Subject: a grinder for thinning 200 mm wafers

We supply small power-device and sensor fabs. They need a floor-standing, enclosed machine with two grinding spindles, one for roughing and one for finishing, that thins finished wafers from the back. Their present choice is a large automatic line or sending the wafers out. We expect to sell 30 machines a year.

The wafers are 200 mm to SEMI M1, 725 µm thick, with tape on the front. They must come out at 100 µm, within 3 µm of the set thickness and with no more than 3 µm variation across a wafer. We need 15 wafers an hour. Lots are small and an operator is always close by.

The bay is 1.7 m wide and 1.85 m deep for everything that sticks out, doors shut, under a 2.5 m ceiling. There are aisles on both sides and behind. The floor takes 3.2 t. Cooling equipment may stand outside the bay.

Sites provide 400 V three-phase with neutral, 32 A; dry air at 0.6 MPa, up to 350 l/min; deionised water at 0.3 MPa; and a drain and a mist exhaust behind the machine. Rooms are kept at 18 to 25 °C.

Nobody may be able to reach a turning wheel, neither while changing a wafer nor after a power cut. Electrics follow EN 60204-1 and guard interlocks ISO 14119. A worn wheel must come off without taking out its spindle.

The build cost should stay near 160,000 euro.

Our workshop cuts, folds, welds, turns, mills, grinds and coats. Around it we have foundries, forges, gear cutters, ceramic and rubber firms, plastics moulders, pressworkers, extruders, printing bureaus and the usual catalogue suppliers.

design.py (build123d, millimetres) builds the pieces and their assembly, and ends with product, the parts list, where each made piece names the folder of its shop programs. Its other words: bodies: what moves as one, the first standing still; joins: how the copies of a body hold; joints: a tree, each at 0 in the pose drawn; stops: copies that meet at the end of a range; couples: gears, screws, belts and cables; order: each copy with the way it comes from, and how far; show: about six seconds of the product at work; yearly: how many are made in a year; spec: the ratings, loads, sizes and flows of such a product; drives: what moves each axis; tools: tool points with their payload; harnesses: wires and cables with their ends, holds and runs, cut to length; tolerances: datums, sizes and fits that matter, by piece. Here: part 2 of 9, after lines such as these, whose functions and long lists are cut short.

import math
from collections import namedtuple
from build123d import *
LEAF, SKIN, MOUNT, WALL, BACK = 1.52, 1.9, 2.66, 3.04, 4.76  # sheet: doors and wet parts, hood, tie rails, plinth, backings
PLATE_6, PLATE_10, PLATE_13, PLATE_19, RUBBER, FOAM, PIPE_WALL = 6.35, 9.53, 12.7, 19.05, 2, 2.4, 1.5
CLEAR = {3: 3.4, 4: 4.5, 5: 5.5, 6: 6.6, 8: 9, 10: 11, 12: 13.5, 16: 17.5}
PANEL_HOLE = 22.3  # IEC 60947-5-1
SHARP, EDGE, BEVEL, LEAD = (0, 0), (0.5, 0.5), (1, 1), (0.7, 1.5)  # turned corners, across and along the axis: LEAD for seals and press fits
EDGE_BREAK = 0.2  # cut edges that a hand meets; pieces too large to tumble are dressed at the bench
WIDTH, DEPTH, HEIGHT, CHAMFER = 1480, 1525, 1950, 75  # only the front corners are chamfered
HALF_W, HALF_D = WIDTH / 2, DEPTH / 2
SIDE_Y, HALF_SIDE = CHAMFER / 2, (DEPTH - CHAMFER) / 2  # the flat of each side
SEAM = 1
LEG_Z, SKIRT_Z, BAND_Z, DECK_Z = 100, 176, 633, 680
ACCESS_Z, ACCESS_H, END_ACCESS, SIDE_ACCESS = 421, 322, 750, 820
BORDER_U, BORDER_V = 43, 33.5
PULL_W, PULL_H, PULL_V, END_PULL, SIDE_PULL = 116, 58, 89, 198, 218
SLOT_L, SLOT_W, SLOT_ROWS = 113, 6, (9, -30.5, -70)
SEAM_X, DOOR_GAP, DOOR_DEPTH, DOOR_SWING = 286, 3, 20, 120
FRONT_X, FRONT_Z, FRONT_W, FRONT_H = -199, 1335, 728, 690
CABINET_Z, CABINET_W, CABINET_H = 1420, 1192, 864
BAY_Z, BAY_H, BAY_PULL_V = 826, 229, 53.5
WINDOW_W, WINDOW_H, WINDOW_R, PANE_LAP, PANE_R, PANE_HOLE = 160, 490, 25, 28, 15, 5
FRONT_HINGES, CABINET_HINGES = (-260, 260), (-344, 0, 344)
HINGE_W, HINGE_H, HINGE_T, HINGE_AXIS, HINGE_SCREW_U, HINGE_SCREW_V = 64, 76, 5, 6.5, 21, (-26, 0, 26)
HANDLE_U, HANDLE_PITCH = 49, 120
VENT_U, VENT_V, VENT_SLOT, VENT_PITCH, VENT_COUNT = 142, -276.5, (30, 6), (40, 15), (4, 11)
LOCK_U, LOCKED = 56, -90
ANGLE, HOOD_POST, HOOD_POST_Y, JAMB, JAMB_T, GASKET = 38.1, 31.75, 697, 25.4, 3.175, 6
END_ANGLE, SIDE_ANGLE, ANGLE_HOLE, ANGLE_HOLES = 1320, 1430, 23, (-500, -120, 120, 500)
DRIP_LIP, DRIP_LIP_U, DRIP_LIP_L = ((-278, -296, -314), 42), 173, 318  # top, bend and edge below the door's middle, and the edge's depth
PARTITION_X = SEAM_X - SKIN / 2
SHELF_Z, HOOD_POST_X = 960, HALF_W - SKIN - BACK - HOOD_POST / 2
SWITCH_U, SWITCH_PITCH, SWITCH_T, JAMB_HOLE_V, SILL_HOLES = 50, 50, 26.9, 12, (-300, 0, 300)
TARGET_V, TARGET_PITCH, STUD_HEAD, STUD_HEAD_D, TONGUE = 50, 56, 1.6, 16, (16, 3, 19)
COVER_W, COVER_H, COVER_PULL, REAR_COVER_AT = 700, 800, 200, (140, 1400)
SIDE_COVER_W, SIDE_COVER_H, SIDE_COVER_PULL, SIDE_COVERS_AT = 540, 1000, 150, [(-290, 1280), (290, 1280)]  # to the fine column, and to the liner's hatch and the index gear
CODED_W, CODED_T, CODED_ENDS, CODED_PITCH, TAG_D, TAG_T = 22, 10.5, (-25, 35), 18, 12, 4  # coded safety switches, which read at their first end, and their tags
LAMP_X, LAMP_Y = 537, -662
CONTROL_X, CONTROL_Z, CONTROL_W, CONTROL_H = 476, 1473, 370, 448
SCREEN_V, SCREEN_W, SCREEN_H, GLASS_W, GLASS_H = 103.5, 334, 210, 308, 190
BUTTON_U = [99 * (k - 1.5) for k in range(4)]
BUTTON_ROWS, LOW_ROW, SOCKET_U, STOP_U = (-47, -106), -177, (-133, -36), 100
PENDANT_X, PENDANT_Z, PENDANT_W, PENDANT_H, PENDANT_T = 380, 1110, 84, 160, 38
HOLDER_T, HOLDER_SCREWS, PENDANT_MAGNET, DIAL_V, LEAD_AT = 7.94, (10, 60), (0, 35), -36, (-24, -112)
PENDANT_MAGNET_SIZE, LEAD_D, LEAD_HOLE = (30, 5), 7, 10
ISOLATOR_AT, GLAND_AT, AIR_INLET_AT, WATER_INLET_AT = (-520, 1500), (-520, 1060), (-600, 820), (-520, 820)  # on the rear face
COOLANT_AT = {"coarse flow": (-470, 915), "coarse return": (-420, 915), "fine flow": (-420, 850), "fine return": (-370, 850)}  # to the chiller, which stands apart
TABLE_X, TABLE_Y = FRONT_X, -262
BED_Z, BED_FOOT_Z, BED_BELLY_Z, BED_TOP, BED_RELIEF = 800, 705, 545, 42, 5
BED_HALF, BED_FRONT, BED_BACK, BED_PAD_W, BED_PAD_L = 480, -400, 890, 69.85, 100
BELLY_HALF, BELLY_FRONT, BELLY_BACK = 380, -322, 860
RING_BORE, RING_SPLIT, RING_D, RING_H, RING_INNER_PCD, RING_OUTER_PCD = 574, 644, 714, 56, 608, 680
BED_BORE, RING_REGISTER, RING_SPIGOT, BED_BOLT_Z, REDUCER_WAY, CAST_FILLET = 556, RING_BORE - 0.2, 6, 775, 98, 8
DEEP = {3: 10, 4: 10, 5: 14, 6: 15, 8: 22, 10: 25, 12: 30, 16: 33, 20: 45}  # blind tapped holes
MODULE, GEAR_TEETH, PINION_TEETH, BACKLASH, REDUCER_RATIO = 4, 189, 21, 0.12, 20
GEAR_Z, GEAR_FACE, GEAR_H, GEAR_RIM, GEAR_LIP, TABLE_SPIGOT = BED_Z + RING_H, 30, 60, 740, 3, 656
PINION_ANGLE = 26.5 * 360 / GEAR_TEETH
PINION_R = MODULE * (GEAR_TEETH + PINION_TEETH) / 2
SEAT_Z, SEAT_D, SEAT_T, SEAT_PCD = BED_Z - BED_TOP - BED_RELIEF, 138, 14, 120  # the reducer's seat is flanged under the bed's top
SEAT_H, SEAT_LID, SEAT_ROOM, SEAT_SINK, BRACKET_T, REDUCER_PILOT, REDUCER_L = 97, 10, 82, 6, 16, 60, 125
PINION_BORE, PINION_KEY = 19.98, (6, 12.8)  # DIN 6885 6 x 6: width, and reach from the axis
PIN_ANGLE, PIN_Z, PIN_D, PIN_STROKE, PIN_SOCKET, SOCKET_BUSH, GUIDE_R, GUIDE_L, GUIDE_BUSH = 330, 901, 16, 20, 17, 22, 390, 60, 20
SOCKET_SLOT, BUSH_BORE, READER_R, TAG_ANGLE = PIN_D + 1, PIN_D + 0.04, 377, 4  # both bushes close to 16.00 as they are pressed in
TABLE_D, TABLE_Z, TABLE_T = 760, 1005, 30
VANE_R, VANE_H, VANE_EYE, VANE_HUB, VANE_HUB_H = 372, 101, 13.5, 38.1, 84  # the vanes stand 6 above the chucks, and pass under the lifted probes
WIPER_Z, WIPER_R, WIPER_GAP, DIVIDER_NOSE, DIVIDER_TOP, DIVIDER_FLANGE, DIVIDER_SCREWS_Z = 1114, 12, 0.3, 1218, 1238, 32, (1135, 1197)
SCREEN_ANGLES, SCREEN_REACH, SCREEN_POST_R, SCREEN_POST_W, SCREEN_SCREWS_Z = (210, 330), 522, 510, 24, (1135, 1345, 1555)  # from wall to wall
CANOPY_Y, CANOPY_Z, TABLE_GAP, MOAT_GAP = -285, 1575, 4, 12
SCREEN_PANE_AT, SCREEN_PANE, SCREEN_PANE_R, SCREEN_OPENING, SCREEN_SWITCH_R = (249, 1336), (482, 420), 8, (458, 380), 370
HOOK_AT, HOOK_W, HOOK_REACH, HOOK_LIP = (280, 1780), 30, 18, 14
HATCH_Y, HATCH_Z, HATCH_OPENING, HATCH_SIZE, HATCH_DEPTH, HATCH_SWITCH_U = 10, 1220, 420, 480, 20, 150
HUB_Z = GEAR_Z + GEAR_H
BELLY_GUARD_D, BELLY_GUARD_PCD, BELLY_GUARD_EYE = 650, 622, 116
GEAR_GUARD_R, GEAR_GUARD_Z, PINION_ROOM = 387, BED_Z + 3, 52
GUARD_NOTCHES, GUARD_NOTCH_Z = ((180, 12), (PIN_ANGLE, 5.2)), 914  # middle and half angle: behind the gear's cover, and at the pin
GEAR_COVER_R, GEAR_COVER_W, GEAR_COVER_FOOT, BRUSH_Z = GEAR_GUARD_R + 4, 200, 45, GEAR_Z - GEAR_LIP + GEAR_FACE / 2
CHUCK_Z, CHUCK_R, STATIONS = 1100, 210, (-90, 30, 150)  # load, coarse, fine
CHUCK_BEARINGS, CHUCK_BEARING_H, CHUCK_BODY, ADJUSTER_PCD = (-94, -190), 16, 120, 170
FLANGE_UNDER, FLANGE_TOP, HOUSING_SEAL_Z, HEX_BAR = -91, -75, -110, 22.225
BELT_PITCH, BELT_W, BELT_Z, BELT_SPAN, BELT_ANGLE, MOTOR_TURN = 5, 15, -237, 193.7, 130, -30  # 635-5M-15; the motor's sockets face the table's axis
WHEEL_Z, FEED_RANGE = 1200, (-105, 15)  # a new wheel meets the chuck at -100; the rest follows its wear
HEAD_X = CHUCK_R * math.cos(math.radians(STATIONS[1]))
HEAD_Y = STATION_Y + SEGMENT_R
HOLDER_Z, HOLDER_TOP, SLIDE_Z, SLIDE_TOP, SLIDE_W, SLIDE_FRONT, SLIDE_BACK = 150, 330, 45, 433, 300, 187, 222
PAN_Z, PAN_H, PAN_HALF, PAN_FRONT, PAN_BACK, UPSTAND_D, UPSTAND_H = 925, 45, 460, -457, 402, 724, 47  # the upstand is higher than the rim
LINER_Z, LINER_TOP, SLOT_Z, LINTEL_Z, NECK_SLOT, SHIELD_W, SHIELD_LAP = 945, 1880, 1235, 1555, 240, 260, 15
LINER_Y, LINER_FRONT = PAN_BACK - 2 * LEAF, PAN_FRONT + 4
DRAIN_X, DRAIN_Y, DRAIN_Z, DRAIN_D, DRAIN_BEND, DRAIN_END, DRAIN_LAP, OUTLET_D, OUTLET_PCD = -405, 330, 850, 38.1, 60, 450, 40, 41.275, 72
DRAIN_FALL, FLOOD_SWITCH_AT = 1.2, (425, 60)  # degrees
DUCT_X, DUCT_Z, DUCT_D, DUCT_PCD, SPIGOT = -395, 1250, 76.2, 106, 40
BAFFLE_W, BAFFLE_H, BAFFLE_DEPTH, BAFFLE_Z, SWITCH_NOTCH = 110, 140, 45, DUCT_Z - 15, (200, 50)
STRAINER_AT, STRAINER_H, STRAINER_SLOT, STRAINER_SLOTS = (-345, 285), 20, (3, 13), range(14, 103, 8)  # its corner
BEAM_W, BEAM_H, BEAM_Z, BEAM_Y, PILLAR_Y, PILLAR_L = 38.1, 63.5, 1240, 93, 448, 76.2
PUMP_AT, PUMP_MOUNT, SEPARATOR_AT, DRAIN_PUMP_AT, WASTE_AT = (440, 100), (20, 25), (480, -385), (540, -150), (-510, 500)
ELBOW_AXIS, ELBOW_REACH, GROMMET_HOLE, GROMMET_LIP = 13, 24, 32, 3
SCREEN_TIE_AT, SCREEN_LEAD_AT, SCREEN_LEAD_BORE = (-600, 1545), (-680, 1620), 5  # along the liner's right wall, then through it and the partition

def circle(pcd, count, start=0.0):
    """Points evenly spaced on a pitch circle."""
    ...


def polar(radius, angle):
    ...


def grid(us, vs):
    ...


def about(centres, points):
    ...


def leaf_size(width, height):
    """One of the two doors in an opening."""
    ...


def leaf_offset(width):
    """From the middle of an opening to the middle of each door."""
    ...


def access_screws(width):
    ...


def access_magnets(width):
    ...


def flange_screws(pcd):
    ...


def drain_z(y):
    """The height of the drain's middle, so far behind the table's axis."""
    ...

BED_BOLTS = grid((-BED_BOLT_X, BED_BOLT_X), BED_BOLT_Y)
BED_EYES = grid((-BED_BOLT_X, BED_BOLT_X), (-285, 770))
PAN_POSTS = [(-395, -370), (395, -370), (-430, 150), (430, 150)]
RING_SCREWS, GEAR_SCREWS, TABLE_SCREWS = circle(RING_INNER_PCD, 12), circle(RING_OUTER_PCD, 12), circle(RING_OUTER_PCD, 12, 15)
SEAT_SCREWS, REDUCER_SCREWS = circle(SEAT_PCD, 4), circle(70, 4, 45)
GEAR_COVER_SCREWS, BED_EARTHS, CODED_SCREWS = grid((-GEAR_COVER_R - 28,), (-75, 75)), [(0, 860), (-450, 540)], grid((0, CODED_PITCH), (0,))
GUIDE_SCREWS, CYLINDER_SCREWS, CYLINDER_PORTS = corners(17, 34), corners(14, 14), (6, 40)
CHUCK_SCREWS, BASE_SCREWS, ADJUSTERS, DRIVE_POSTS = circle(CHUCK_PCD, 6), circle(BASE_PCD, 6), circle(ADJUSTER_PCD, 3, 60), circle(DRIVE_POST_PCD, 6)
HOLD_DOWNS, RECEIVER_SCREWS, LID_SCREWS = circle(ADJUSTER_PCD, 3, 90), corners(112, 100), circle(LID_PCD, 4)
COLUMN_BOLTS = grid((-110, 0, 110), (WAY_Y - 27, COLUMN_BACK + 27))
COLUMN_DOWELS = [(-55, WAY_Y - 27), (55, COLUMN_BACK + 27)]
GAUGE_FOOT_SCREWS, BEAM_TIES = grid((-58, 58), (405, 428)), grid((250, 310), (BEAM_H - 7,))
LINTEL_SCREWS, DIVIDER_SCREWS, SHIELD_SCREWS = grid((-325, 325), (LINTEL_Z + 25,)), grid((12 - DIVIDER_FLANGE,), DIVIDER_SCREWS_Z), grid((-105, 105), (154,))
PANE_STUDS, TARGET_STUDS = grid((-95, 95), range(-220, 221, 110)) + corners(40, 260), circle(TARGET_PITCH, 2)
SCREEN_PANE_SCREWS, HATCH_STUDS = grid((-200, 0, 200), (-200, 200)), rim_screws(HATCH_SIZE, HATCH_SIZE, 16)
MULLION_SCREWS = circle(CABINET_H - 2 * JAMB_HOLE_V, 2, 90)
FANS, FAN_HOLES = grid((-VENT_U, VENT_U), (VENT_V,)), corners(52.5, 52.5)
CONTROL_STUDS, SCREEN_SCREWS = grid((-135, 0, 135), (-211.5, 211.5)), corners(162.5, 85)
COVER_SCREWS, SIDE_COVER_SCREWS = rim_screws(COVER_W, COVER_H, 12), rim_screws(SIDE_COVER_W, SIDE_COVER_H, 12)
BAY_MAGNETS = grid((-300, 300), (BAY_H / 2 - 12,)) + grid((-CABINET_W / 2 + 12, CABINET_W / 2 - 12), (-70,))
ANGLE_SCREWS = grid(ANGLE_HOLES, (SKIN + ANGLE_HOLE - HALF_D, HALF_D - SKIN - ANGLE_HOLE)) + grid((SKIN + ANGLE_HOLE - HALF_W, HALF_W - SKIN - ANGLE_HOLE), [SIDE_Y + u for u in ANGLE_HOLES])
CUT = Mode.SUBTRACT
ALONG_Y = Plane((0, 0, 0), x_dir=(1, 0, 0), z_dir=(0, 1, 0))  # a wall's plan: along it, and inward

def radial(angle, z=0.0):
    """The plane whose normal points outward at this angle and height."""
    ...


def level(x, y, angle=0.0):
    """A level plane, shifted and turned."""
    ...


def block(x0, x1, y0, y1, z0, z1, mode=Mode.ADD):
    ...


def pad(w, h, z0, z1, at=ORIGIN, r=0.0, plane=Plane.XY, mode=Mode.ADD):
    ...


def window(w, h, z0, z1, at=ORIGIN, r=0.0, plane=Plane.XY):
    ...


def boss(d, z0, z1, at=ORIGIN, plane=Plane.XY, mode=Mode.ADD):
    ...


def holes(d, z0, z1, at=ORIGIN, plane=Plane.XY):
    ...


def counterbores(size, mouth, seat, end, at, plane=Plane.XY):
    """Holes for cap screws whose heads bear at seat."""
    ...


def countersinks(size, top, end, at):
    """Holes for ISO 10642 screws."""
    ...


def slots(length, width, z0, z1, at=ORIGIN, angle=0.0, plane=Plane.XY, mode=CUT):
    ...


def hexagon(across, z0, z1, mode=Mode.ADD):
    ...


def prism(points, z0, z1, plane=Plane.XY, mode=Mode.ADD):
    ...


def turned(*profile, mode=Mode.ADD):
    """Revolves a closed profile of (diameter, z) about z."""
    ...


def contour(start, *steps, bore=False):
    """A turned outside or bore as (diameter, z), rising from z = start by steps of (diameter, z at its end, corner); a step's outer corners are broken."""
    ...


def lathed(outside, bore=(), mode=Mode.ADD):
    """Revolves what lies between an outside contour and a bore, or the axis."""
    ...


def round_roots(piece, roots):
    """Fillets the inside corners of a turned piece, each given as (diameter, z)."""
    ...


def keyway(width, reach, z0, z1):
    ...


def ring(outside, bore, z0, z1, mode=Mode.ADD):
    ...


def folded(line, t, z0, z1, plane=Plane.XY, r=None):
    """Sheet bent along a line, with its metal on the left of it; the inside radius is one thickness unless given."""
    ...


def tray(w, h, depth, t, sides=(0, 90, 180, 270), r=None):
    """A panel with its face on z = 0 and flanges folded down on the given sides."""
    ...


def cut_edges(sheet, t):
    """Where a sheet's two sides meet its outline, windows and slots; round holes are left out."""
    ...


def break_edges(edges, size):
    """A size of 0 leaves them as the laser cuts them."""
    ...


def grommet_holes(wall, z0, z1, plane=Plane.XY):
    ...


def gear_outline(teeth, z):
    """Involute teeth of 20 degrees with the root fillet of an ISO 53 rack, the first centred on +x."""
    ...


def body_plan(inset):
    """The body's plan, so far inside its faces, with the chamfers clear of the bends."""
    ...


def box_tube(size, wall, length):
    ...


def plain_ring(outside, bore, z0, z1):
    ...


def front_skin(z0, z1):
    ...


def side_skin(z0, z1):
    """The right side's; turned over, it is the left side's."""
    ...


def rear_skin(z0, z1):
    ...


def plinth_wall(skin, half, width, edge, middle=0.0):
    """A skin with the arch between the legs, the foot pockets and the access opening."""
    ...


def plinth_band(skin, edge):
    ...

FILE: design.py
def make_plinth_rear_wall(edge=EDGE_BREAK):
    with BuildPart() as wall:
        add(plinth_wall(rear_skin, HALF_W, END_ACCESS, edge))
        holes(PANEL_HOLE, -WALL, 0, [WASTE_AT])
    return wall.part


def make_front_band(edge=EDGE_BREAK):
    return plinth_band(front_skin, edge)


def make_side_band(edge=EDGE_BREAK):
    return plinth_band(side_skin, edge)


def make_rear_band(edge=EDGE_BREAK):
    return plinth_band(rear_skin, edge)


def access_backing(width, edge):
    with BuildPart() as backing:
        pad(width + 2 * BORDER_U + 26, ACCESS_H + 2 * BORDER_V + 26, -BACK, 0, r=5)
        window(width - 50, ACCESS_H - 50, -BACK, 0, r=10)
        holes(4, -BACK, 0, access_screws(width))
        holes(15.1, -BACK, 0, access_magnets(width))
        break_edges(cut_edges(backing, BACK), edge)
    return backing.part


def access_frame(width, edge):
    with BuildPart() as frame:
        pad(width + 2 * BORDER_U, ACCESS_H + 2 * BORDER_V, -WALL, 0, r=2)
        window(width, ACCESS_H, -WALL, 0, r=2)
        holes(CLEAR[4], -WALL, 0, access_screws(width))
        break_edges(cut_edges(frame, WALL), edge)
    return frame.part


def lift_off_panel(width, height, t, edge, pull_u, pull_v, slot_rows=()):
    """It stands on the lower edge of its opening."""
    with BuildPart() as panel:
        pad(width - 2 * DOOR_GAP, height - DOOR_GAP, -t, 0, [(0, -DOOR_GAP / 2)], r=2)
        window(PULL_W - 12, PULL_H - 12, -t, 0, grid((-pull_u, pull_u), (pull_v,)), r=2)
        if slot_rows:
            slots(SLOT_L, SLOT_W, -t, 0, grid((-pull_u, pull_u), slot_rows))
        break_edges(cut_edges(panel, t), edge)
    return panel.part


def make_end_backing(edge=EDGE_BREAK):
    return access_backing(END_ACCESS, edge)


def make_side_backing(edge=EDGE_BREAK):
    return access_backing(SIDE_ACCESS, edge)


def make_end_access_frame(edge=EDGE_BREAK):
    return access_frame(END_ACCESS, edge)


def make_side_access_frame(edge=EDGE_BREAK):
    return access_frame(SIDE_ACCESS, edge)


def make_end_access_panel(edge=EDGE_BREAK):
    return lift_off_panel(END_ACCESS, ACCESS_H, WALL, edge, END_PULL, PULL_V, SLOT_ROWS)


def make_side_access_panel(edge=EDGE_BREAK):
    return lift_off_panel(SIDE_ACCESS, ACCESS_H, WALL, edge, SIDE_PULL, PULL_V, SLOT_ROWS)


# ================================================================ hood
REAR_WRAP = HALF_SIDE - CABINET_W / 2  # how far the rear and front walls reach round the sides
WRAP = REAR_WRAP + CHAMFER
DRAIN_AT, DUCT_AT = (-TABLE_X - DRAIN_X, drain_z(HALF_D - TABLE_Y)), (-TABLE_X - DUCT_X, DUCT_Z)
INNER_CHAMFER = CHAMFER + SKIN * math.tan(math.radians(22.5))
SHELF_PLAN = [(PARTITION_X + SKIN, SKIN - HALF_D), (HALF_W - INNER_CHAMFER, SKIN - HALF_D), (HALF_W - SKIN, INNER_CHAMFER - HALF_D), (HALF_W - SKIN, HALF_D - SKIN), (PARTITION_X + SKIN, HALF_D - SKIN)]


def make_front_wall(edge=EDGE_BREAK):
    hinge = (FRONT_W - DOOR_GAP) / 2 + HINGE_SCREW_U
    with BuildPart() as wall:
        folded([(-HALF_W, WRAP), (-HALF_W, CHAMFER), (CHAMFER - HALF_W, 0), (SEAM_X - SEAM / 2, 0)], SKIN, DECK_Z, HEIGHT, ALONG_Y)
        window(FRONT_W, FRONT_H, -SKIN, 0, [(FRONT_X, FRONT_Z)])
        holes(CLEAR[5], -SKIN, 0, about([(FRONT_X, FRONT_Z)], hinge_holes(-hinge, FRONT_HINGES) + hinge_holes(hinge, FRONT_HINGES)))
        break_edges(cut_edges(wall, SKIN), edge)
    return wall.part


def make_console_wall(edge=EDGE_BREAK):
    with BuildPart() as wall:
        folded([(SEAM_X + SEAM / 2, 0), (HALF_W - CHAMFER, 0), (HALF_W, CHAMFER), (HALF_W, WRAP)], SKIN, DECK_Z, HEIGHT, ALONG_Y)
        window(CONTROL_W - 30, CONTROL_H - 40, -SKIN, 0, [(CONTROL_X, CONTROL_Z)], r=3)
        holes(CLEAR[4], -SKIN, 0, about([(CONTROL_X, CONTROL_Z)], CONTROL_STUDS))
        holes(6.4, -SKIN, 0, about([(PENDANT_X, PENDANT_Z)], grid((0,), HOLDER_SCREWS)))
        holes(LEAD_HOLE, -SKIN, 0, about([(PENDANT_X, PENDANT_Z)], [LEAD_AT]))
        hinge = HINGE_SCREW_U - DOOR_GAP / 2 - WRAP
        holes(CLEAR[5], HALF_W - SKIN, HALF_W, [(CABINET_Z + v + dv, hinge) for v in CABINET_HINGES for dv in HINGE_SCREW_V], Plane.YZ)
        break_edges(cut_edges(wall, SKIN), edge)
    return wall.part


def make_right_wall(edge=EDGE_BREAK):
    rear = [(v, -u - HALF_W) for u, v in (ISOLATOR_AT, AIR_INLET_AT, WATER_INLET_AT, *COOLANT_AT.values(), GLAND_AT)]
    with BuildPart() as wall:
        folded([(SEAM - CABINET_W / 2, 0), (HALF_SIDE, 0), (HALF_SIDE, HALF_W - SEAM_X - SEAM / 2)], SKIN, DECK_Z, HEIGHT, ALONG_Y)
        window(CABINET_W, CABINET_H, -SKIN, 0, [(0, CABINET_Z)])
        window(CABINET_W, BAY_H, -SKIN, 0, [(0, BAY_Z)])
        holes(CLEAR[5], -SKIN, 0, about([(0, CABINET_Z)], hinge_holes((CABINET_W - DOOR_GAP) / 2 + HINGE_SCREW_U, CABINET_HINGES)))
        holes(PANEL_HOLE, HALF_SIDE - SKIN, HALF_SIDE, rear[:-1], Plane.YZ)
        holes(32.5, HALF_SIDE - SKIN, HALF_SIDE, rear[-1:], Plane.YZ)
        break_edges(cut_edges(wall, SKIN), edge)
    return wall.part


def make_rear_wall(edge=EDGE_BREAK):
    with BuildPart() as wall:
        folded([(SEAM / 2 - SEAM_X, 0), (HALF_W, 0), (HALF_W, REAR_WRAP)], SKIN, DECK_Z, HEIGHT, ALONG_Y)
        window(COVER_W + 4, COVER_H + 4, -SKIN, 0, [REAR_COVER_AT], r=4)
        for at, d, pcd in ((DRAIN_AT, OUTLET_D, OUTLET_PCD), (DUCT_AT, DUCT_D, DUCT_PCD)):
            holes(d + 2, -SKIN, 0, [at])
            holes(6.4, -SKIN, 0, about([at], flange_screws(pcd)))
        break_edges(cut_edges(wall, SKIN), edge)
    return wall.part


def make_left_wall(edge=EDGE_BREAK):
    with BuildPart() as wall:
        block(SEAM - CABINET_W / 2, CABINET_W / 2 - SEAM, DECK_Z, HEIGHT, -SKIN, 0)
        window(SIDE_COVER_W + 4, SIDE_COVER_H + 4, -SKIN, 0, SIDE_COVERS_AT, r=4)
        break_edges(cut_edges(wall, SKIN), edge)
    return wall.part


def make_roof(edge=EDGE_BREAK):
    with BuildPart() as roof:
        prism(body_plan(SKIN + SEAM / 2), -SKIN, 0)
        holes(CLEAR[5], -SKIN, 0, ANGLE_SCREWS)
        holes(PANEL_HOLE, -SKIN, 0, [(LAMP_X, LAMP_Y)])
        break_edges(cut_edges(roof, SKIN), edge)
    return roof.part


def angle_section(size, t):
    return [(0, 0), (size, 0), (size, t), (t, t), (t, size), (0, size)]


def hood_angle(length, hole):
    """Along x, with the drilled leg along y."""
    with BuildPart() as angle:
        prism(angle_section(ANGLE, BACK), -length / 2, length / 2, Plane.YZ)
        holes(hole, 0, BACK, grid(ANGLE_HOLES, (ANGLE_HOLE,)))
    return angle.part


def make_end_sill():
    return hood_angle(END_ANGLE, CLEAR[8])


def make_side_sill():
    return hood_angle(SIDE_ANGLE, CLEAR[8])


def make_end_eave():
    return hood_angle(END_ANGLE, 5)


def make_side_eave():
    return hood_angle(SIDE_ANGLE, 5)


def make_hood_post():
    return box_tube(HOOD_POST, SKIN, HEIGHT - SKIN - DECK_Z - 2 * BACK)


def make_roof_bow():
    return box_tube(HOOD_POST, SKIN, DEPTH - 2 * (SKIN + ANGLE))


def make_roof_stiffener():
    return box_tube(HOOD_POST, SKIN, DEPTH - 2 * (SKIN + ANGLE + 10))  # comes off with the roof, so that ceiling and spindles lift out


def make_partition():
    end = HALF_D - SKIN
    with BuildPart() as wall:
        block(-end, end, DECK_Z, HEIGHT - SKIN, 0, SKIN)
        window(2 * ANGLE + 2, 2 * ANGLE + 2, 0, SKIN, grid((-end, end), (DECK_Z, HEIGHT - SKIN)))
        grommet_holes("Partition", 0, SKIN)
    return wall.part


def make_shelf():
    with BuildPart() as shelf:  # welded tight to the walls and posts, so that no water gets from the valve bay into the cabinet
        prism(SHELF_PLAN, 0, SKIN)
        fillet(shelf.edges().filter_by(Axis.Z).sort_by(Axis.X)[2:], SKIN)
        window(HOOD_POST + 0.4, HOOD_POST + 0.4, 0, SKIN, grid((HOOD_POST_X,), (SIDE_Y - HOOD_POST_Y, SIDE_Y + HOOD_POST_Y)), r=2 * SKIN)
        grommet_holes("Shelf", 0, SKIN)
    return shelf.part


def jamb(opening, drilled=()):
    """A mitred angle along x: the opening's edge is y = 0, and the stop reaches into the opening toward +y."""
    end = opening / 2 + JAMB_T
    with BuildPart() as angle:
        prism(about([(-JAMB_T, 0)], angle_section(JAMB, JAMB_T)), -end, end, Plane.YZ)
        prism([(-end, -JAMB_T), (end, -JAMB_T), (end - JAMB, JAMB - JAMB_T), (JAMB - end, JAMB - JAMB_T)], 0, JAMB, mode=Mode.INTERSECT)
        if drilled:
            holes(4, 0, JAMB_T, grid(drilled, (JAMB_HOLE_V,)))
    return angle.part


SWITCH_HOLES = [side * SWITCH_U + end * SWITCH_PITCH / 2 for side in (-1, 1) for end in (-1, 1)]


def make_front_cross_jamb():
    return jamb(FRONT_W, (*SWITCH_HOLES, *SILL_HOLES))


def make_front_side_jamb():
    return jamb(FRONT_H)


def make_cabinet_cross_jamb():
    return jamb(CABINET_W, (*SWITCH_HOLES, 0))


def make_cabinet_side_jamb():
    return jamb(CABINET_H)


def make_mullion():
    with BuildPart() as bar:  # takes the lock's cam, and comes out for the backplate
        pad(JAMB, CABINET_H - 2 * SEAM, 0, PLATE_13)
        holes(CLEAR[4], 0, PLATE_13, MULLION_SCREWS)
    return bar.part


def make_door_lip():
    with BuildPart() as lip:  # closes the gap between two doors; the one that shuts last holds the other by it
        pad(20, CABINET_H - 2 * JAMB, -WALL, 0, r=3)
    return lip.part


def make_spray_lip():
    (_, bend, edge), depth = DRIP_LIP
    with BuildPart() as lip:  # closes the gap between the front doors, and drips behind the jamb's stop
        folded([(FRONT_H / 2 - JAMB, 0), (bend, 0), (edge, DOOR_DEPTH - depth)], WALL, -10, 10, Plane.YZ)
    return lip.part


def make_drip_lip():
    (top, bend, edge), depth = DRIP_LIP
    with BuildPart() as lip:  # leads what runs down a door over the jamb's stop, onto the drip sill
        folded([(top, -LEAF), (bend, -LEAF), (edge, -depth)], LEAF, -DRIP_LIP_L / 2, DRIP_LIP_L / 2, Plane.YZ)
    return lip.part


def door_gasket(width, height):
    with BuildPart() as gasket:
        pad(width - 1, height - 1, 0, GASKET)
        window(width - 17, height - 17, 0, GASKET)
    return gasket.part


def make_front_gasket():
    return door_gasket(FRONT_W, FRONT_H)


def make_cabinet_gasket():
    return door_gasket(CABINET_W, CABINET_H)


def make_bay_backing(edge=EDGE_BREAK):
    low = DECK_Z + ANGLE + SEAM - BAY_Z
    with BuildPart() as backing:  # the sill is the fourth side
        block(-CABINET_W / 2 - 14, CABINET_W / 2 + 14, low, BAY_H / 2 + 12, -BACK, 0)
        window(CABINET_W - 52, BAY_H, -BACK, 0, [(0, -26)], r=10)
        holes(15.1, -BACK, 0, BAY_MAGNETS)
        break_edges(cut_edges(backing, BACK), edge)
    return backing.part


def make_bay_panel(edge=EDGE_BREAK):
    return lift_off_panel(CABINET_W, BAY_H, SKIN, edge, SIDE_PULL, BAY_PULL_V)


def cover_backing(width, height, screws, edge):
    with BuildPart() as backing:
        pad(width + 34, height + 34, -BACK, 0, r=5)
        window(width - 48, height - 48, -BACK, 0, r=10)
        holes(5, -BACK, 0, screws)
        break_edges(cut_edges(backing, BACK), edge)
    return backing.part


def screwed_cover(width, height, pull_u, screws, edge):
    with BuildPart() as cover:
        pad(width, height, -SKIN, 0, r=2)
        window(PULL_W - 12, PULL_H - 12, -SKIN, 0, circle(2 * pull_u, 2), r=2)
        holes(CLEAR[5], -SKIN, 0, screws)
        break_edges(cut_edges(cover, SKIN), edge)
    return cover.part


def make_cover_backing(edge=EDGE_BREAK):
    return cover_backing(COVER_W, COVER_H, COVER_SCREWS, edge)


def make_service_cover(edge=EDGE_BREAK):
    return screwed_cover(COVER_W, COVER_H, COVER_PULL, COVER_SCREWS, edge)


def make_side_cover_backing(edge=EDGE_BREAK):
    return cover_backing(SIDE_COVER_W, SIDE_COVER_H, SIDE_COVER_SCREWS, edge)


def make_side_cover(edge=EDGE_BREAK):
    return screwed_cover(SIDE_COVER_W, SIDE_COVER_H, SIDE_COVER_PULL, SIDE_COVER_SCREWS, edge)


def make_nut_plate():
    with BuildPart() as plate:  # behind each hinge leaf
        pad(16, HINGE_H - 4, -BACK, 0, r=2)
        holes(5, -BACK, 0, grid((0,), HINGE_SCREW_V))
    return plate.part


def hinge_holes(u, heights):
    return [(u, v + dv) for v in heights for dv in HINGE_SCREW_V]


def door_edges(door):
    """The rims of its flanges, and the openings in its face."""
    rims, *_, face = cut_edges(door, LEAF).group_by(Axis.Z)
    return [*rims, *face]


def front_door(side, edge):
    """side: -1 hinged on the left, 1 on the right."""
    w, h = leaf_size(FRONT_W, FRONT_H)
    with BuildPart() as door:
        tray(w, h, DOOR_DEPTH, LEAF)
        window(WINDOW_W, WINDOW_H, -LEAF, 0, r=WINDOW_R)
        holes(CLEAR[5], -LEAF, 0, hinge_holes(side * ((w + DOOR_GAP) / 2 - HINGE_SCREW_U), FRONT_HINGES))
        holes(CLEAR[6], -LEAF, 0, about([(side * (HANDLE_U - leaf_offset(FRONT_W)), 0)], circle(HANDLE_PITCH, 2, 90)))
        break_edges(door_edges(door), edge)
    return door.part


def make_left_door(edge=EDGE_BREAK):
    return front_door(-1, edge)


def make_right_door(edge=EDGE_BREAK):
    return front_door(1, edge)


def cabinet_door(side, edge):
    w, h = leaf_size(CABINET_W, CABINET_H)
    field = grid(*[[pitch * (k - (count - 1) / 2) for k in range(count)] for pitch, count in zip(VENT_PITCH, VENT_COUNT)])
    with BuildPart() as door:
        tray(w, h, DOOR_DEPTH, LEAF)
        slots(*VENT_SLOT, -LEAF, 0, about(FANS, field))
        holes(CLEAR[5], -LEAF, 0, hinge_holes(side * ((w + DOOR_GAP) / 2 - HINGE_SCREW_U), CABINET_HINGES))
        if side > 0:
            window(20, 84, -LEAF, 0, [(LOCK_U - leaf_offset(CABINET_W), 0)], r=1)
        break_edges(door_edges(door), edge)
    return door.part


def make_front_cabinet_door(edge=EDGE_BREAK):
    return cabinet_door(-1, edge)


def make_rear_cabinet_door(edge=EDGE_BREAK):
    return cabinet_door(1, edge)


def glazing(t, opening, hole=PANE_HOLE):
    with BuildPart() as sheet:
        pad(WINDOW_W + 2 * PANE_LAP, WINDOW_H + 2 * PANE_LAP, -t, 0, r=PANE_R)
        holes(hole, -t, 0, PANE_STUDS)
        if opening:
            window(WINDOW_W + 4, WINDOW_H + 4, -t, 0, r=WINDOW_R + 2)
    return sheet.part


def make_pane():
    return glazing(BACK, False)


def make_pane_gasket():
    return glazing(FOAM, True, STUD_HEAD_D)  # closed-cell EPDM


def make_pane_frame():
    return glazing(WALL, True)


def make_drip_sill():
    with BuildPart() as sill:  # leads water from the doors into the pan
        folded([(-24, 42), (-12, 0), (10, 0)], LEAF, JAMB - FRONT_W / 2, FRONT_W / 2 - JAMB, Plane.YZ)
        holes(CLEAR[4], 0, LEAF, grid(SILL_HOLES, (0,)))
    return sill.part


def make_control_plate(edge=EDGE_BREAK):
    with BuildPart() as plate:
        pad(CONTROL_W, CONTROL_H, 0, SKIN, r=3)
        window(GLASS_W + 5, GLASS_H + 3, 0, SKIN, [(0, SCREEN_V)], r=1)
        holes(CLEAR[3], 0, SKIN, about([(0, SCREEN_V)], SCREEN_SCREWS))
        holes(PANEL_HOLE, 0, SKIN, grid(BUTTON_U, BUTTON_ROWS) + grid((*SOCKET_U, STOP_U), (LOW_ROW,)))
        break_edges(cut_edges(plate, SKIN), edge)
    return plate.part


def make_control_gasket():
    with BuildPart() as gasket:
        pad(CONTROL_W - 1, CONTROL_H - 1, -RUBBER, 0, r=3)
        window(CONTROL_W - 30, CONTROL_H - 48, -RUBBER, 0, r=3)
        holes(STUD_HEAD_D, -RUBBER, 0, CONTROL_STUDS)
    return gasket.part


def make_pendant_holder():
    with BuildPart() as holder:
        pad(38, 140, 0, HOLDER_T, [(0, 49)], r=3)
        countersinks(5, HOLDER_T, 0, grid((0,), HOLDER_SCREWS))
    return holder.part


# ================================================================ bed, index table and pan
PINION_AT, BELLY_GUARD_SCREWS = polar(PINION_R, PINION_ANGLE), circle(BELLY_GUARD_PCD, 6, 30)
GUIDE_AT = polar(GUIDE_R + GUIDE_L / 2, PIN_ANGLE)
MOTOR_AT = polar(BELT_SPAN, BELT_ANGLE)  # from its chuck
CHUCK_PLANES = [level(*polar(CHUCK_R, a), a) for a in STATIONS]


SEAT_PLANE, GUIDE_PLANE, HEADS_AT = level(*PINION_AT, PINION_ANGLE), level(*GUIDE_AT, PIN_ANGLE), grid((-HEAD_X, HEAD_X), (HEAD_Y,))
BED_THREADS = [(20, BED_EYES, Plane.XY), (16, about(HEADS_AT, COLUMN_BOLTS), Plane.XY), (12, RING_SCREWS, Plane.XY),
               (10, PAN_POSTS + GAUGE_FOOT_SCREWS, Plane.XY), (10, GUIDE_SCREWS, GUIDE_PLANE), (8, GEAR_COVER_SCREWS + BED_EARTHS, Plane.XY)]
BED_CELLS = ((-300, -130, (276,)), (-110, 150, (276,)), (170, 480, (276,)), (340, 480, (91,)), (500, 660, (91, 276)), (680, 826, (91, 276)))  # from y, to y, at x

def bed_casting(stock=0.0):
    """With so much stock on its pads."""
    cast_top, under, wing = BED_Z - BED_RELIEF, BED_Z - BED_TOP, BED_FOOT_Z + 2 * BED_RELIEF
    with BuildPart() as bed:
        pad(2 * BED_HALF, BED_BACK - BED_FRONT, wing, cast_top, [(0, (BED_BACK + BED_FRONT) / 2)], r=30)
        pad(2 * BELLY_HALF, BELLY_BACK - BELLY_FRONT, BED_BELLY_Z, wing, [(0, (BELLY_BACK + BELLY_FRONT) / 2)], r=30)
        belly, wings, top = bed.faces().filter_by(Plane.XY).sort_by(Axis.Z)
        fillet(belly.edges() + wings.inner_wires()[0].edges() + top.edges(), CAST_FILLET - 2)
        with BuildPart(mode=CUT) as cells:  # between the ribs, open below
            for y0, y1, across in BED_CELLS:
                pad(164, y1 - y0, BED_BELLY_Z, under, [(side * x, (y0 + y1) / 2) for x in across for side in (-1, 1)], r=15)
            for y0, y1 in ((-140, 120), (300, 510), (530, 730)):
                pad(64, y1 - y0, wing, under, grid((-426, 426), ((y0 + y1) / 2,)), r=15)
            pad(350, 44, wing, under, grid((-185, 185), (BED_FRONT + 44,)), r=15)
            fillet(cells.edges().group_by(Axis.Z)[-1], CAST_FILLET)
            holes(RING_SPLIT, BED_BELLY_Z, under)
        boss(RING_SPLIT - 2, cast_top, BED_Z + stock)  # machined pads
        boss(RING_REGISTER + 2 * stock, BED_Z, BED_Z + RING_SPIGOT + stock)  # centres the table's bearing
        pad(720, 490, cast_top, BED_Z + stock, [(0, 630)], r=10)
        boss(SEAT_D, SEAT_Z - stock, under, plane=SEAT_PLANE)
        pad(GUIDE_L + 4, 96, cast_top, BED_Z + stock, r=6, plane=GUIDE_PLANE)
        boss(40, cast_top, BED_Z + stock, PAN_POSTS + BED_EYES + BED_BOLTS + GEAR_COVER_SCREWS + BED_EARTHS[1:])
        pad(BED_PAD_W - 4, BED_PAD_L - 10, BED_FOOT_Z - stock, wing, BED_BOLTS, r=8)
        turned((0, BED_BELLY_Z), (RING_SPLIT - 44, BED_BELLY_Z), (RING_SPLIT - 44, under - 50), (BED_BORE, under - 15), (BED_BORE, BED_Z + 20), (0, BED_Z + 20), mode=CUT)
        holes(REDUCER_WAY - 2 * stock, under - 20, BED_Z + stock, plane=SEAT_PLANE)
        holes(70, -BELLY_HALF, BELLY_HALF, grid((580, 755), (630,)), Plane.YZ)  # core holes
    return bed.part


def make_bed():
    with BuildPart() as bed:
        add(bed_casting())
        counterbores(16, BED_Z, BED_BOLT_Z, BED_FOOT_Z, BED_BOLTS)
        for size, points, plane in BED_THREADS:
            holes(size, BED_Z - DEEP[size], BED_Z, points, plane)
        holes(10, BED_Z - DEEP[10], BED_Z, about(HEADS_AT, COLUMN_DOWELS))
        holes(8, BED_BELLY_Z, BED_BELLY_Z + DEEP[8], BELLY_GUARD_SCREWS)
        holes(8, SEAT_Z, SEAT_Z + DEEP[8], SEAT_SCREWS, SEAT_PLANE)
    return bed.part


RING_GEAR_OUTSIDE = contour(-GEAR_LIP, (MODULE * (GEAR_TEETH + 2), GEAR_FACE - GEAR_LIP, SHARP), (GEAR_RIM, GEAR_H, BEVEL), (TABLE_SPIGOT - 0.06, GEAR_H + 4, BEVEL))
GEAR_STEP = (GEAR_RIM, GEAR_FACE - GEAR_LIP)
RING_GEAR_BORE = contour(-GEAR_LIP, (RING_D + 0.06, 0), (RING_SPLIT + 2, GEAR_H + 4), bore=True)
PIN_SOCKETS, GEAR_SCREW_SINK = [radial(PIN_ANGLE + a - STATIONS[0], PIN_Z - GEAR_Z) for a in STATIONS], 15
TAG_POCKETS, TAG_SEAT = [radial(PIN_ANGLE + TAG_ANGLE + a - STATIONS[0], PIN_Z - GEAR_Z) for a in STATIONS], TAG_D + 0.1  # each tag names the chuck that is at the load station


def make_ring_gear():
    with BuildPart() as gear:
        extrude(gear_outline(GEAR_TEETH, -GEAR_LIP), GEAR_FACE, dir=(0, 0, 1))
        lathed(RING_GEAR_OUTSIDE[2:])
        round_roots(gear, [GEAR_STEP])
        lathed(RING_GEAR_BORE, mode=CUT)
        counterbores(12, GEAR_H, GEAR_H - GEAR_SCREW_SINK, 0, GEAR_SCREWS)
        holes(12, GEAR_H - DEEP[12], GEAR_H, TABLE_SCREWS)
        for socket in PIN_SOCKETS:
            holes(SOCKET_BUSH, GEAR_RIM / 2 - PIN_SOCKET, GEAR_RIM / 2, plane=socket)
        for pocket in TAG_POCKETS:
            holes(TAG_SEAT, GEAR_RIM / 2 - TAG_T, GEAR_RIM / 2, plane=pocket)
    return gear.part


PINION_INSIDE = contour(0, (PINION_BORE, GEAR_FACE, LEAD), bore=True)


def make_pinion():
    with BuildPart() as pinion:
        extrude(gear_outline(PINION_TEETH, 0), GEAR_FACE, dir=(0, 0, 1))
        lathed(PINION_INSIDE, mode=CUT)
        keyway(*PINION_KEY, 0, GEAR_FACE)
    return pinion.part


SEAT_OUTSIDE = contour(-SEAT_T, (SEAT_D, 0), (REDUCER_WAY - 0.05, BED_TOP, LEAD), (REDUCER_WAY - 2, SEAT_H, LEAD))
SEAT_BORE = contour(-SEAT_T, (SEAT_ROOM, SEAT_H - SEAT_LID), (REDUCER_PILOT, SEAT_H - SEAT_SINK), (SEAT_ROOM, SEAT_H), bore=True)


def make_reducer_seat():
    with BuildPart() as seat:  # wider than the pinion: with its four screws out, the whole drive comes down through the bed into the plinth
        lathed(SEAT_OUTSIDE, SEAT_BORE)
        holes(CLEAR[8], -SEAT_T, 0, SEAT_SCREWS)
        holes(CLEAR[6], 0, SEAT_H, REDUCER_SCREWS)
    return seat.part


GUIDE_AXIS = radial(0, PIN_Z - BED_Z)
GUIDE_HALF = [(45, 0), (45, BRACKET_T), (20, BRACKET_T), (20, PIN_Z - BED_Z + 20)]
READER_PLANE = Plane((READER_R - CODED_ENDS[0] - GUIDE_R - GUIDE_L / 2, GUIDE_HALF[-1][0], PIN_Z - BED_Z), x_dir=(1, 0, 0), z_dir=(0, 1, 0))
READER_DEEP = 8


def make_pin_guide():
    with BuildPart() as guide:
        prism(GUIDE_HALF + [(-y, z) for y, z in GUIDE_HALF[::-1]], -GUIDE_L / 2, GUIDE_L / 2, Plane.YZ)
        fillet(guide.edges().filter_by(Axis.X).group_by(Axis.Z)[1].sort_by(Axis.Y)[1:3], 5.6)
        holes(CLEAR[10], 0, BRACKET_T, GUIDE_SCREWS)
        holes(GUIDE_BUSH, -GUIDE_L / 2, GUIDE_L / 2, plane=GUIDE_AXIS)
        holes(5, GUIDE_L / 2 - DEEP[5], GUIDE_L / 2, CYLINDER_SCREWS, GUIDE_AXIS)
        holes(4, -READER_DEEP, 0, CODED_SCREWS, READER_PLANE)
    return guide.part


INDEX_PIN_OUTSIDE = [(12, -93), (PIN_D - 0.03, -87), (PIN_D - 0.03, -25.5), (PIN_D - 1.03, -25), (6, -25), (6, -15.8), (4.4, -15)]
INDEX_PIN_RELIEF, TOMMY_HOLE = (6, 4.6, -25, -23), (4, -33)  # a groove is: mouth, root, from, to


def make_index_pin():
    with BuildPart() as pin:  # its origin is the cylinder's face
        lathed(INDEX_PIN_OUTSIDE)
        ring(*INDEX_PIN_RELIEF, CUT)
        holes(TOMMY_HOLE[0], -PIN_D, PIN_D, plane=radial(90, TOMMY_HOLE[1]))
    return pin.part


TABLE_FOOT, TABLE_LIP, TABLE_SCREW_SINK, TABLE_DEEP = HUB_Z - TABLE_Z, LINER_Z - TABLE_Z, 13, 22
TABLE_OUTSIDE = [(704, TABLE_FOOT), (704, TABLE_LIP), (TABLE_D - 2, TABLE_LIP), (TABLE_D, TABLE_LIP + 1), (TABLE_D, -4), (TABLE_D - 8, 0)]
TABLE_INSIDE = contour(TABLE_FOOT, (TABLE_SPIGOT, TABLE_FOOT + 5, BEVEL), (RING_SPLIT, -TABLE_T), (0, 0, SHARP), bore=True)
TABLE_GROOVE = (TABLE_D - 16, 704, TABLE_LIP, -TABLE_T)  # the pan's upstand reaches into it
TABLE_MOUTH, TABLE_LEAD_IN = CHUCK_BODY + 4, 5.5  # 20 degrees, for the O-ring on a chuck's housing


def make_index_table():
    with BuildPart() as table:
        lathed(TABLE_OUTSIDE, TABLE_INSIDE)
        ring(*TABLE_GROOVE, CUT)
        counterbores(12, 0, -TABLE_SCREW_SINK, TABLE_FOOT, TABLE_SCREWS)
        holes(10, -TABLE_T, TABLE_DEEP - TABLE_T, DRIVE_POSTS)
        holes(16, -TABLE_DEEP, 0)  # for an eye bolt
        for chuck in CHUCK_PLANES:
            holes(CHUCK_BODY, -TABLE_T, 0, plane=chuck)
            with Locations(chuck):
                Cone(CHUCK_BODY / 2, TABLE_MOUTH / 2, TABLE_LEAD_IN, align=(Align.CENTER, Align.CENTER, Align.MAX), mode=CUT)
            holes(10, -TABLE_DEEP, 0, ADJUSTERS + HOLD_DOWNS, chuck)
    return table.part


def make_vane_hub():
    with BuildPart() as hub:  # its screw takes the place of the table's eye bolt
        hexagon(VANE_HUB, 0, VANE_HUB_H)
        holes(CLEAR[16], 0, VANE_HUB_H)
    return hub.part


def make_splash_vane():
    root = VANE_HUB / 2
    with BuildPart() as vane:  # between two chucks; at rest it stands under a wiper, and the two part the stations
        prism([(root, 0), (VANE_R, 0), (VANE_R, VANE_H), (VANE_EYE, VANE_H), (VANE_EYE, VANE_HUB_H), (root, VANE_HUB_H)], -WALL / 2, WALL / 2)
    return vane.part


def make_divider():
    with BuildPart() as divider:  # hangs from the liner between the two wheels, up to the gauge's beam
        folded([(WALL / 2, 0), (WALL / 2, LINER_Y), (-DIVIDER_FLANGE, LINER_Y)], WALL, WIPER_Z, DIVIDER_TOP)
        block(-WALL, WALL, 0, BEAM_Y + 2, DIVIDER_NOSE, DIVIDER_TOP, CUT)
        holes(CLEAR[5], -LINER_Y, WALL - LINER_Y, DIVIDER_SCREWS, Plane.XZ)
    return divider.part


SCREEN_SWITCH_AT = (SCREEN_SWITCH_R, SCREEN_PANE_AT[1] + SCREEN_PANE[1] / 2 + CODED_W / 2 + 3)
SCREEN_SPREAD = SCREEN_ANGLES[1] - SCREEN_ANGLES[0]
SCREEN_FACES = {-1: radial(90), 1: radial(SCREEN_SPREAD - 90)}


def make_splash_screen():
    r, z = SCREEN_PANE_AT
    with BuildPart() as screen:  # with its panes, posts and canopy it shuts the wheels off from the load station
        folded([polar(SCREEN_REACH, SCREEN_SPREAD), (0, 0), (SCREEN_REACH, 0)], WALL, WIPER_Z, CANOPY_Z)
        for side, leg in SCREEN_FACES.items():
            window(*SCREEN_OPENING, 0, WALL, [(side * r, z)], 10, leg)
            holes(5, 0, WALL, about([(side * r, z)], SCREEN_PANE_SCREWS), leg)
            holes(CLEAR[5], 0, WALL, grid((side * SCREEN_POST_R,), SCREEN_SCREWS_Z), leg)
        holes(4, 0, WALL, about([SCREEN_SWITCH_AT], CODED_SCREWS), SCREEN_FACES[1])
    return screen.part


def make_screen_pane():
    with BuildPart() as pane:  # the right one comes off for a change of the coarse wheel
        pad(*SCREEN_PANE, 0, BACK, r=SCREEN_PANE_R)
        holes(CLEAR[6], 0, BACK, SCREEN_PANE_SCREWS)
    return pane.part


def make_canopy():
    half, top = PAN_HALF - 2 * LEAF - SEAM, LINER_TOP - SEAM
    left, right = (polar(2 * half / math.sqrt(3) + 1, a) for a in SCREEN_ANGLES)
    with BuildPart() as canopy:  # roofs the load station, and rises to the ceiling in front of the heads' loops
        folded([(CANOPY_Y + 20, top), (CANOPY_Y, top), (CANOPY_Y, CANOPY_Z), (5, CANOPY_Z)], SKIN, -half, half, Plane.YZ)
        prism([left, (0, 0), right, (right[0], 10), (left[0], 10)], CANOPY_Z, CANOPY_Z + SKIN, mode=CUT)
    return canopy.part


def make_ring_hook():
    with BuildPart() as hook:
        folded([(-HOOK_REACH, HOOK_LIP), (-HOOK_REACH, -SKIN), (0, -SKIN)], SKIN, -HOOK_W / 2, HOOK_W / 2, Plane.YZ)
    return hook.part


def make_screen_post():
    floor, inner, rim = PAN_Z + LEAF, SCREEN_POST_R - SCREEN_POST_W / 2, TABLE_D / 2 + TABLE_GAP
    wall = (PAN_HALF - 2 * LEAF - PLATE_6 / 2) / polar(1, SCREEN_ANGLES[1])[0]
    with BuildPart() as post:  # its wing closes the moat between table and liner, and lets the water pass under it
        prism([(inner, floor), (wall, floor), (wall, CANOPY_Z - 5), (inner, CANOPY_Z - 5), (inner, WIPER_Z + 10), (rim, WIPER_Z + 10), (rim, floor + MOAT_GAP), (inner, floor + MOAT_GAP)],
              -PLATE_6 / 2, PLATE_6 / 2)
        holes(5, -PLATE_6 / 2, PLATE_6 / 2, grid((SCREEN_POST_R,), SCREEN_SCREWS_Z))
    return post.part


def make_pan():
    with BuildPart() as pan:  # bottom up, about its own middle; its four corners are welded tight
        tray(2 * PAN_HALF, PAN_BACK - PAN_FRONT, PAN_H, LEAF)
        from_axis = Plane((0, -(PAN_BACK + PAN_FRONT) / 2, 0), x_dir=(-1, 0, 0), z_dir=(0, 0, -1))
        holes(UPSTAND_D + 0.2, 0, LEAF, plane=from_axis)
        holes(CLEAR[8], 0, LEAF, PAN_POSTS, from_axis)
        holes(DRAIN_D + 0.2, 0, LEAF, [(DRAIN_X, DRAIN_Y)], from_axis)
        holes(PANEL_HOLE, 0, LEAF, [FLOOD_SWITCH_AT], from_axis)
    return pan.part


def make_pan_upstand():
    return plain_ring(UPSTAND_D, UPSTAND_D - 2 * LEAF, 0, UPSTAND_H)


def make_drain_strainer():
    (x, y), (width, high) = STRAINER_AT, STRAINER_SLOT
    with BuildPart() as strainer:  # a comb across the drain's corner, for pieces of a broken wafer; choked, it is a weir well below the rim
        folded([(2 * LEAF + SEAM - PAN_HALF - x, 0), (0, 0), (0, LINER_Y - SEAM - y)], LEAF, 0, STRAINER_H)
        slots(2 * high, width, -LEAF, 0, [(-u, 0) for u in STRAINER_SLOTS], 90, Plane.XZ)
        slots(2 * high, width, -LEAF, 0, grid(STRAINER_SLOTS, (0,)), 90, Plane.YZ)
    return strainer.part


POST_STUD, POST_RELIEF = 16, (10, 7.8, -3, 0)


def post_outside(length):
    """A hexagon post that stands on z = 0 with its M10 stud below."""
    return contour(-POST_STUD, (10, 0, BEVEL), (26, length, (2.5, 1.5)))


def hexagon_post(length, screw):
    with BuildPart() as post:
        lathed(post_outside(length))
        hexagon(HEX_BAR, -POST_STUD, length, Mode.INTERSECT)
        ring(*POST_RELIEF, CUT)
        holes(screw, length - DEEP[screw], length)
    return post.part


def make_pan_post():
    return hexagon_post(PAN_Z - BED_Z, 8)


def make_liner():
    x, y = PAN_HALF - LEAF, PAN_BACK - LEAF
    wall = Plane.XZ.offset(-y)
    with BuildPart() as liner:
        folded([(x, LINER_FRONT), (x, y), (-x, y), (-x, LINER_FRONT)], LEAF, LINER_Z, LINER_TOP)
        window(NECK_SLOT, 2 * (LINER_TOP - SLOT_Z), 0, LEAF, grid((-HEAD_X, HEAD_X), (LINER_TOP,)), plane=wall)
        window(BEAM_W + 4, BEAM_H + 4, 0, LEAF, [(0, BEAM_Z + BEAM_H / 2)], r=2, plane=wall)
        holes(DUCT_D + 1, 0, LEAF, [(DUCT_X, DUCT_Z)], wall)
        holes(6.4, 0, LEAF, LINTEL_SCREWS + DIVIDER_SCREWS, wall)
        grommet_holes("Liner", 0, LEAF, wall)
        holes(GROMMET_HOLE, x - LEAF, x, about([(-TABLE_Y, 0)], [SCREEN_LEAD_AT]), Plane.YZ)
        window(HATCH_OPENING, HATCH_OPENING, -x, LEAF - x, [(HATCH_Y, HATCH_Z)], 20, Plane.YZ)
    return liner.part


def make_hatch():
    with BuildPart() as hatch:  # in the liner's left wall: to the strainer, the rear of the pan and the fine wheel
        tray(HATCH_SIZE, HATCH_SIZE, HATCH_DEPTH, LEAF)
        holes(PANE_HOLE, -LEAF, 0, HATCH_STUDS)
    return hatch.part


def make_hatch_gasket():
    with BuildPart() as gasket:  # closed-cell EPDM, squeezed by a third
        pad(HATCH_SIZE - 6, HATCH_SIZE - 6, 0, FOAM, r=10)
        window(HATCH_OPENING, HATCH_OPENING, 0, FOAM, r=20)
        holes(STUD_HEAD_D, 0, FOAM, HATCH_STUDS)
    return gasket.part


def make_liner_front():
    clear_w, top = FRONT_W - 2 * (JAMB - JAMB_T), FRONT_Z + FRONT_H / 2 - (JAMB - JAMB_T)
    with BuildPart() as front:  # frames the doorway and drains into the pan; the exhaust draws its air in between it and the jambs
        block(LEAF - PAN_HALF, PAN_HALF - LEAF, LINER_Z, LINER_TOP, 0, LEAF)
        window(clear_w, 2 * (top - LINER_Z), 0, LEAF, [(0, LINER_Z)], r=10)
        window(SWITCH_NOTCH[0], 2 * SWITCH_NOTCH[1], 0, LEAF, [(0, top)], r=10)
    return front.part


def make_mist_baffle():
    with BuildPart() as baffle:  # open below: keeps thrown water out of the exhaust duct
        tray(BAFFLE_W, BAFFLE_H, BAFFLE_DEPTH, LEAF, (0, 90, 180))
    return baffle.part


def make_lintel():
    with BuildPart() as lintel:  # closes the liner's slots above the heads
        block(-340, 340, LINTEL_Z, LINER_TOP, 0, LEAF)
        holes(CLEAR[5], 0, LEAF, LINTEL_SCREWS)
    return lintel.part


def make_mist_ceiling():
    with BuildPart() as ceiling:  # lies on the liner, and lifts off with the lintel
        tray(2 * PAN_HALF + 4, PAN_BACK - PAN_FRONT + 4, 20, LEAF, (0, 90, 180))
    return ceiling.part


GUARD_GAP = math.degrees(math.asin(PINION_ROOM / GEAR_GUARD_R))


def make_gear_guard():
    with BuildPart() as guard:  # hangs under the pan; x points at the pinion
        ring(2 * (GEAR_GUARD_R + LEAF), 2 * GEAR_GUARD_R, GEAR_GUARD_Z, PAN_Z)
        for middle, half, top in [(0, GUARD_GAP, PAN_Z), *[(angle - PINION_ANGLE, half, GUARD_NOTCH_Z) for angle, half in GUARD_NOTCHES]]:
            prism([(0, 0), polar(PAN_HALF, middle - half), polar(PAN_HALF, middle + half)], GEAR_GUARD_Z, top, mode=CUT)
    return guard.part


def make_pinion_guard():
    start, end = GEAR_GUARD_R - LEAF, PINION_R + PINION_ROOM - LEAF
    with BuildPart() as guard:
        folded([(start, PINION_ROOM), (end, PINION_ROOM), (end, -PINION_ROOM), (start, -PINION_ROOM)], LEAF, GEAR_GUARD_Z, PAN_Z)
    return guard.part


def make_gear_cover():
    with BuildPart() as cover:  # screwed to the bed behind the left cover; every tooth passes it as the table turns
        folded([(-GEAR_COVER_R - GEAR_COVER_FOOT, BED_Z), (-GEAR_COVER_R, BED_Z), (-GEAR_COVER_R, PAN_Z - 3)], WALL, -GEAR_COVER_W / 2, GEAR_COVER_W / 2, Plane.XZ)
        holes(PANEL_HOLE, GEAR_COVER_R, GEAR_COVER_R + WALL, plane=radial(180, BRUSH_Z))
        holes(CLEAR[8], BED_Z, BED_Z + WALL, GEAR_COVER_SCREWS)
    return cover.part


def make_slide_shield():
    back = LINER_Y - HEAD_Y - LEAF - 2
    with BuildPart() as shield:  # one above and one below the slide's neck, lapping the liner's slot
        folded([(back - 22, 0), (back, 0), (back, LINTEL_Z + SHIELD_LAP - WHEEL_Z - FEED_RANGE[0] - HOLDER_TOP)], LEAF, -SHIELD_W / 2, SHIELD_W / 2, Plane.YZ)
        holes(CLEAR[5], 0, LEAF, SHIELD_SCREWS)
    return shield.part
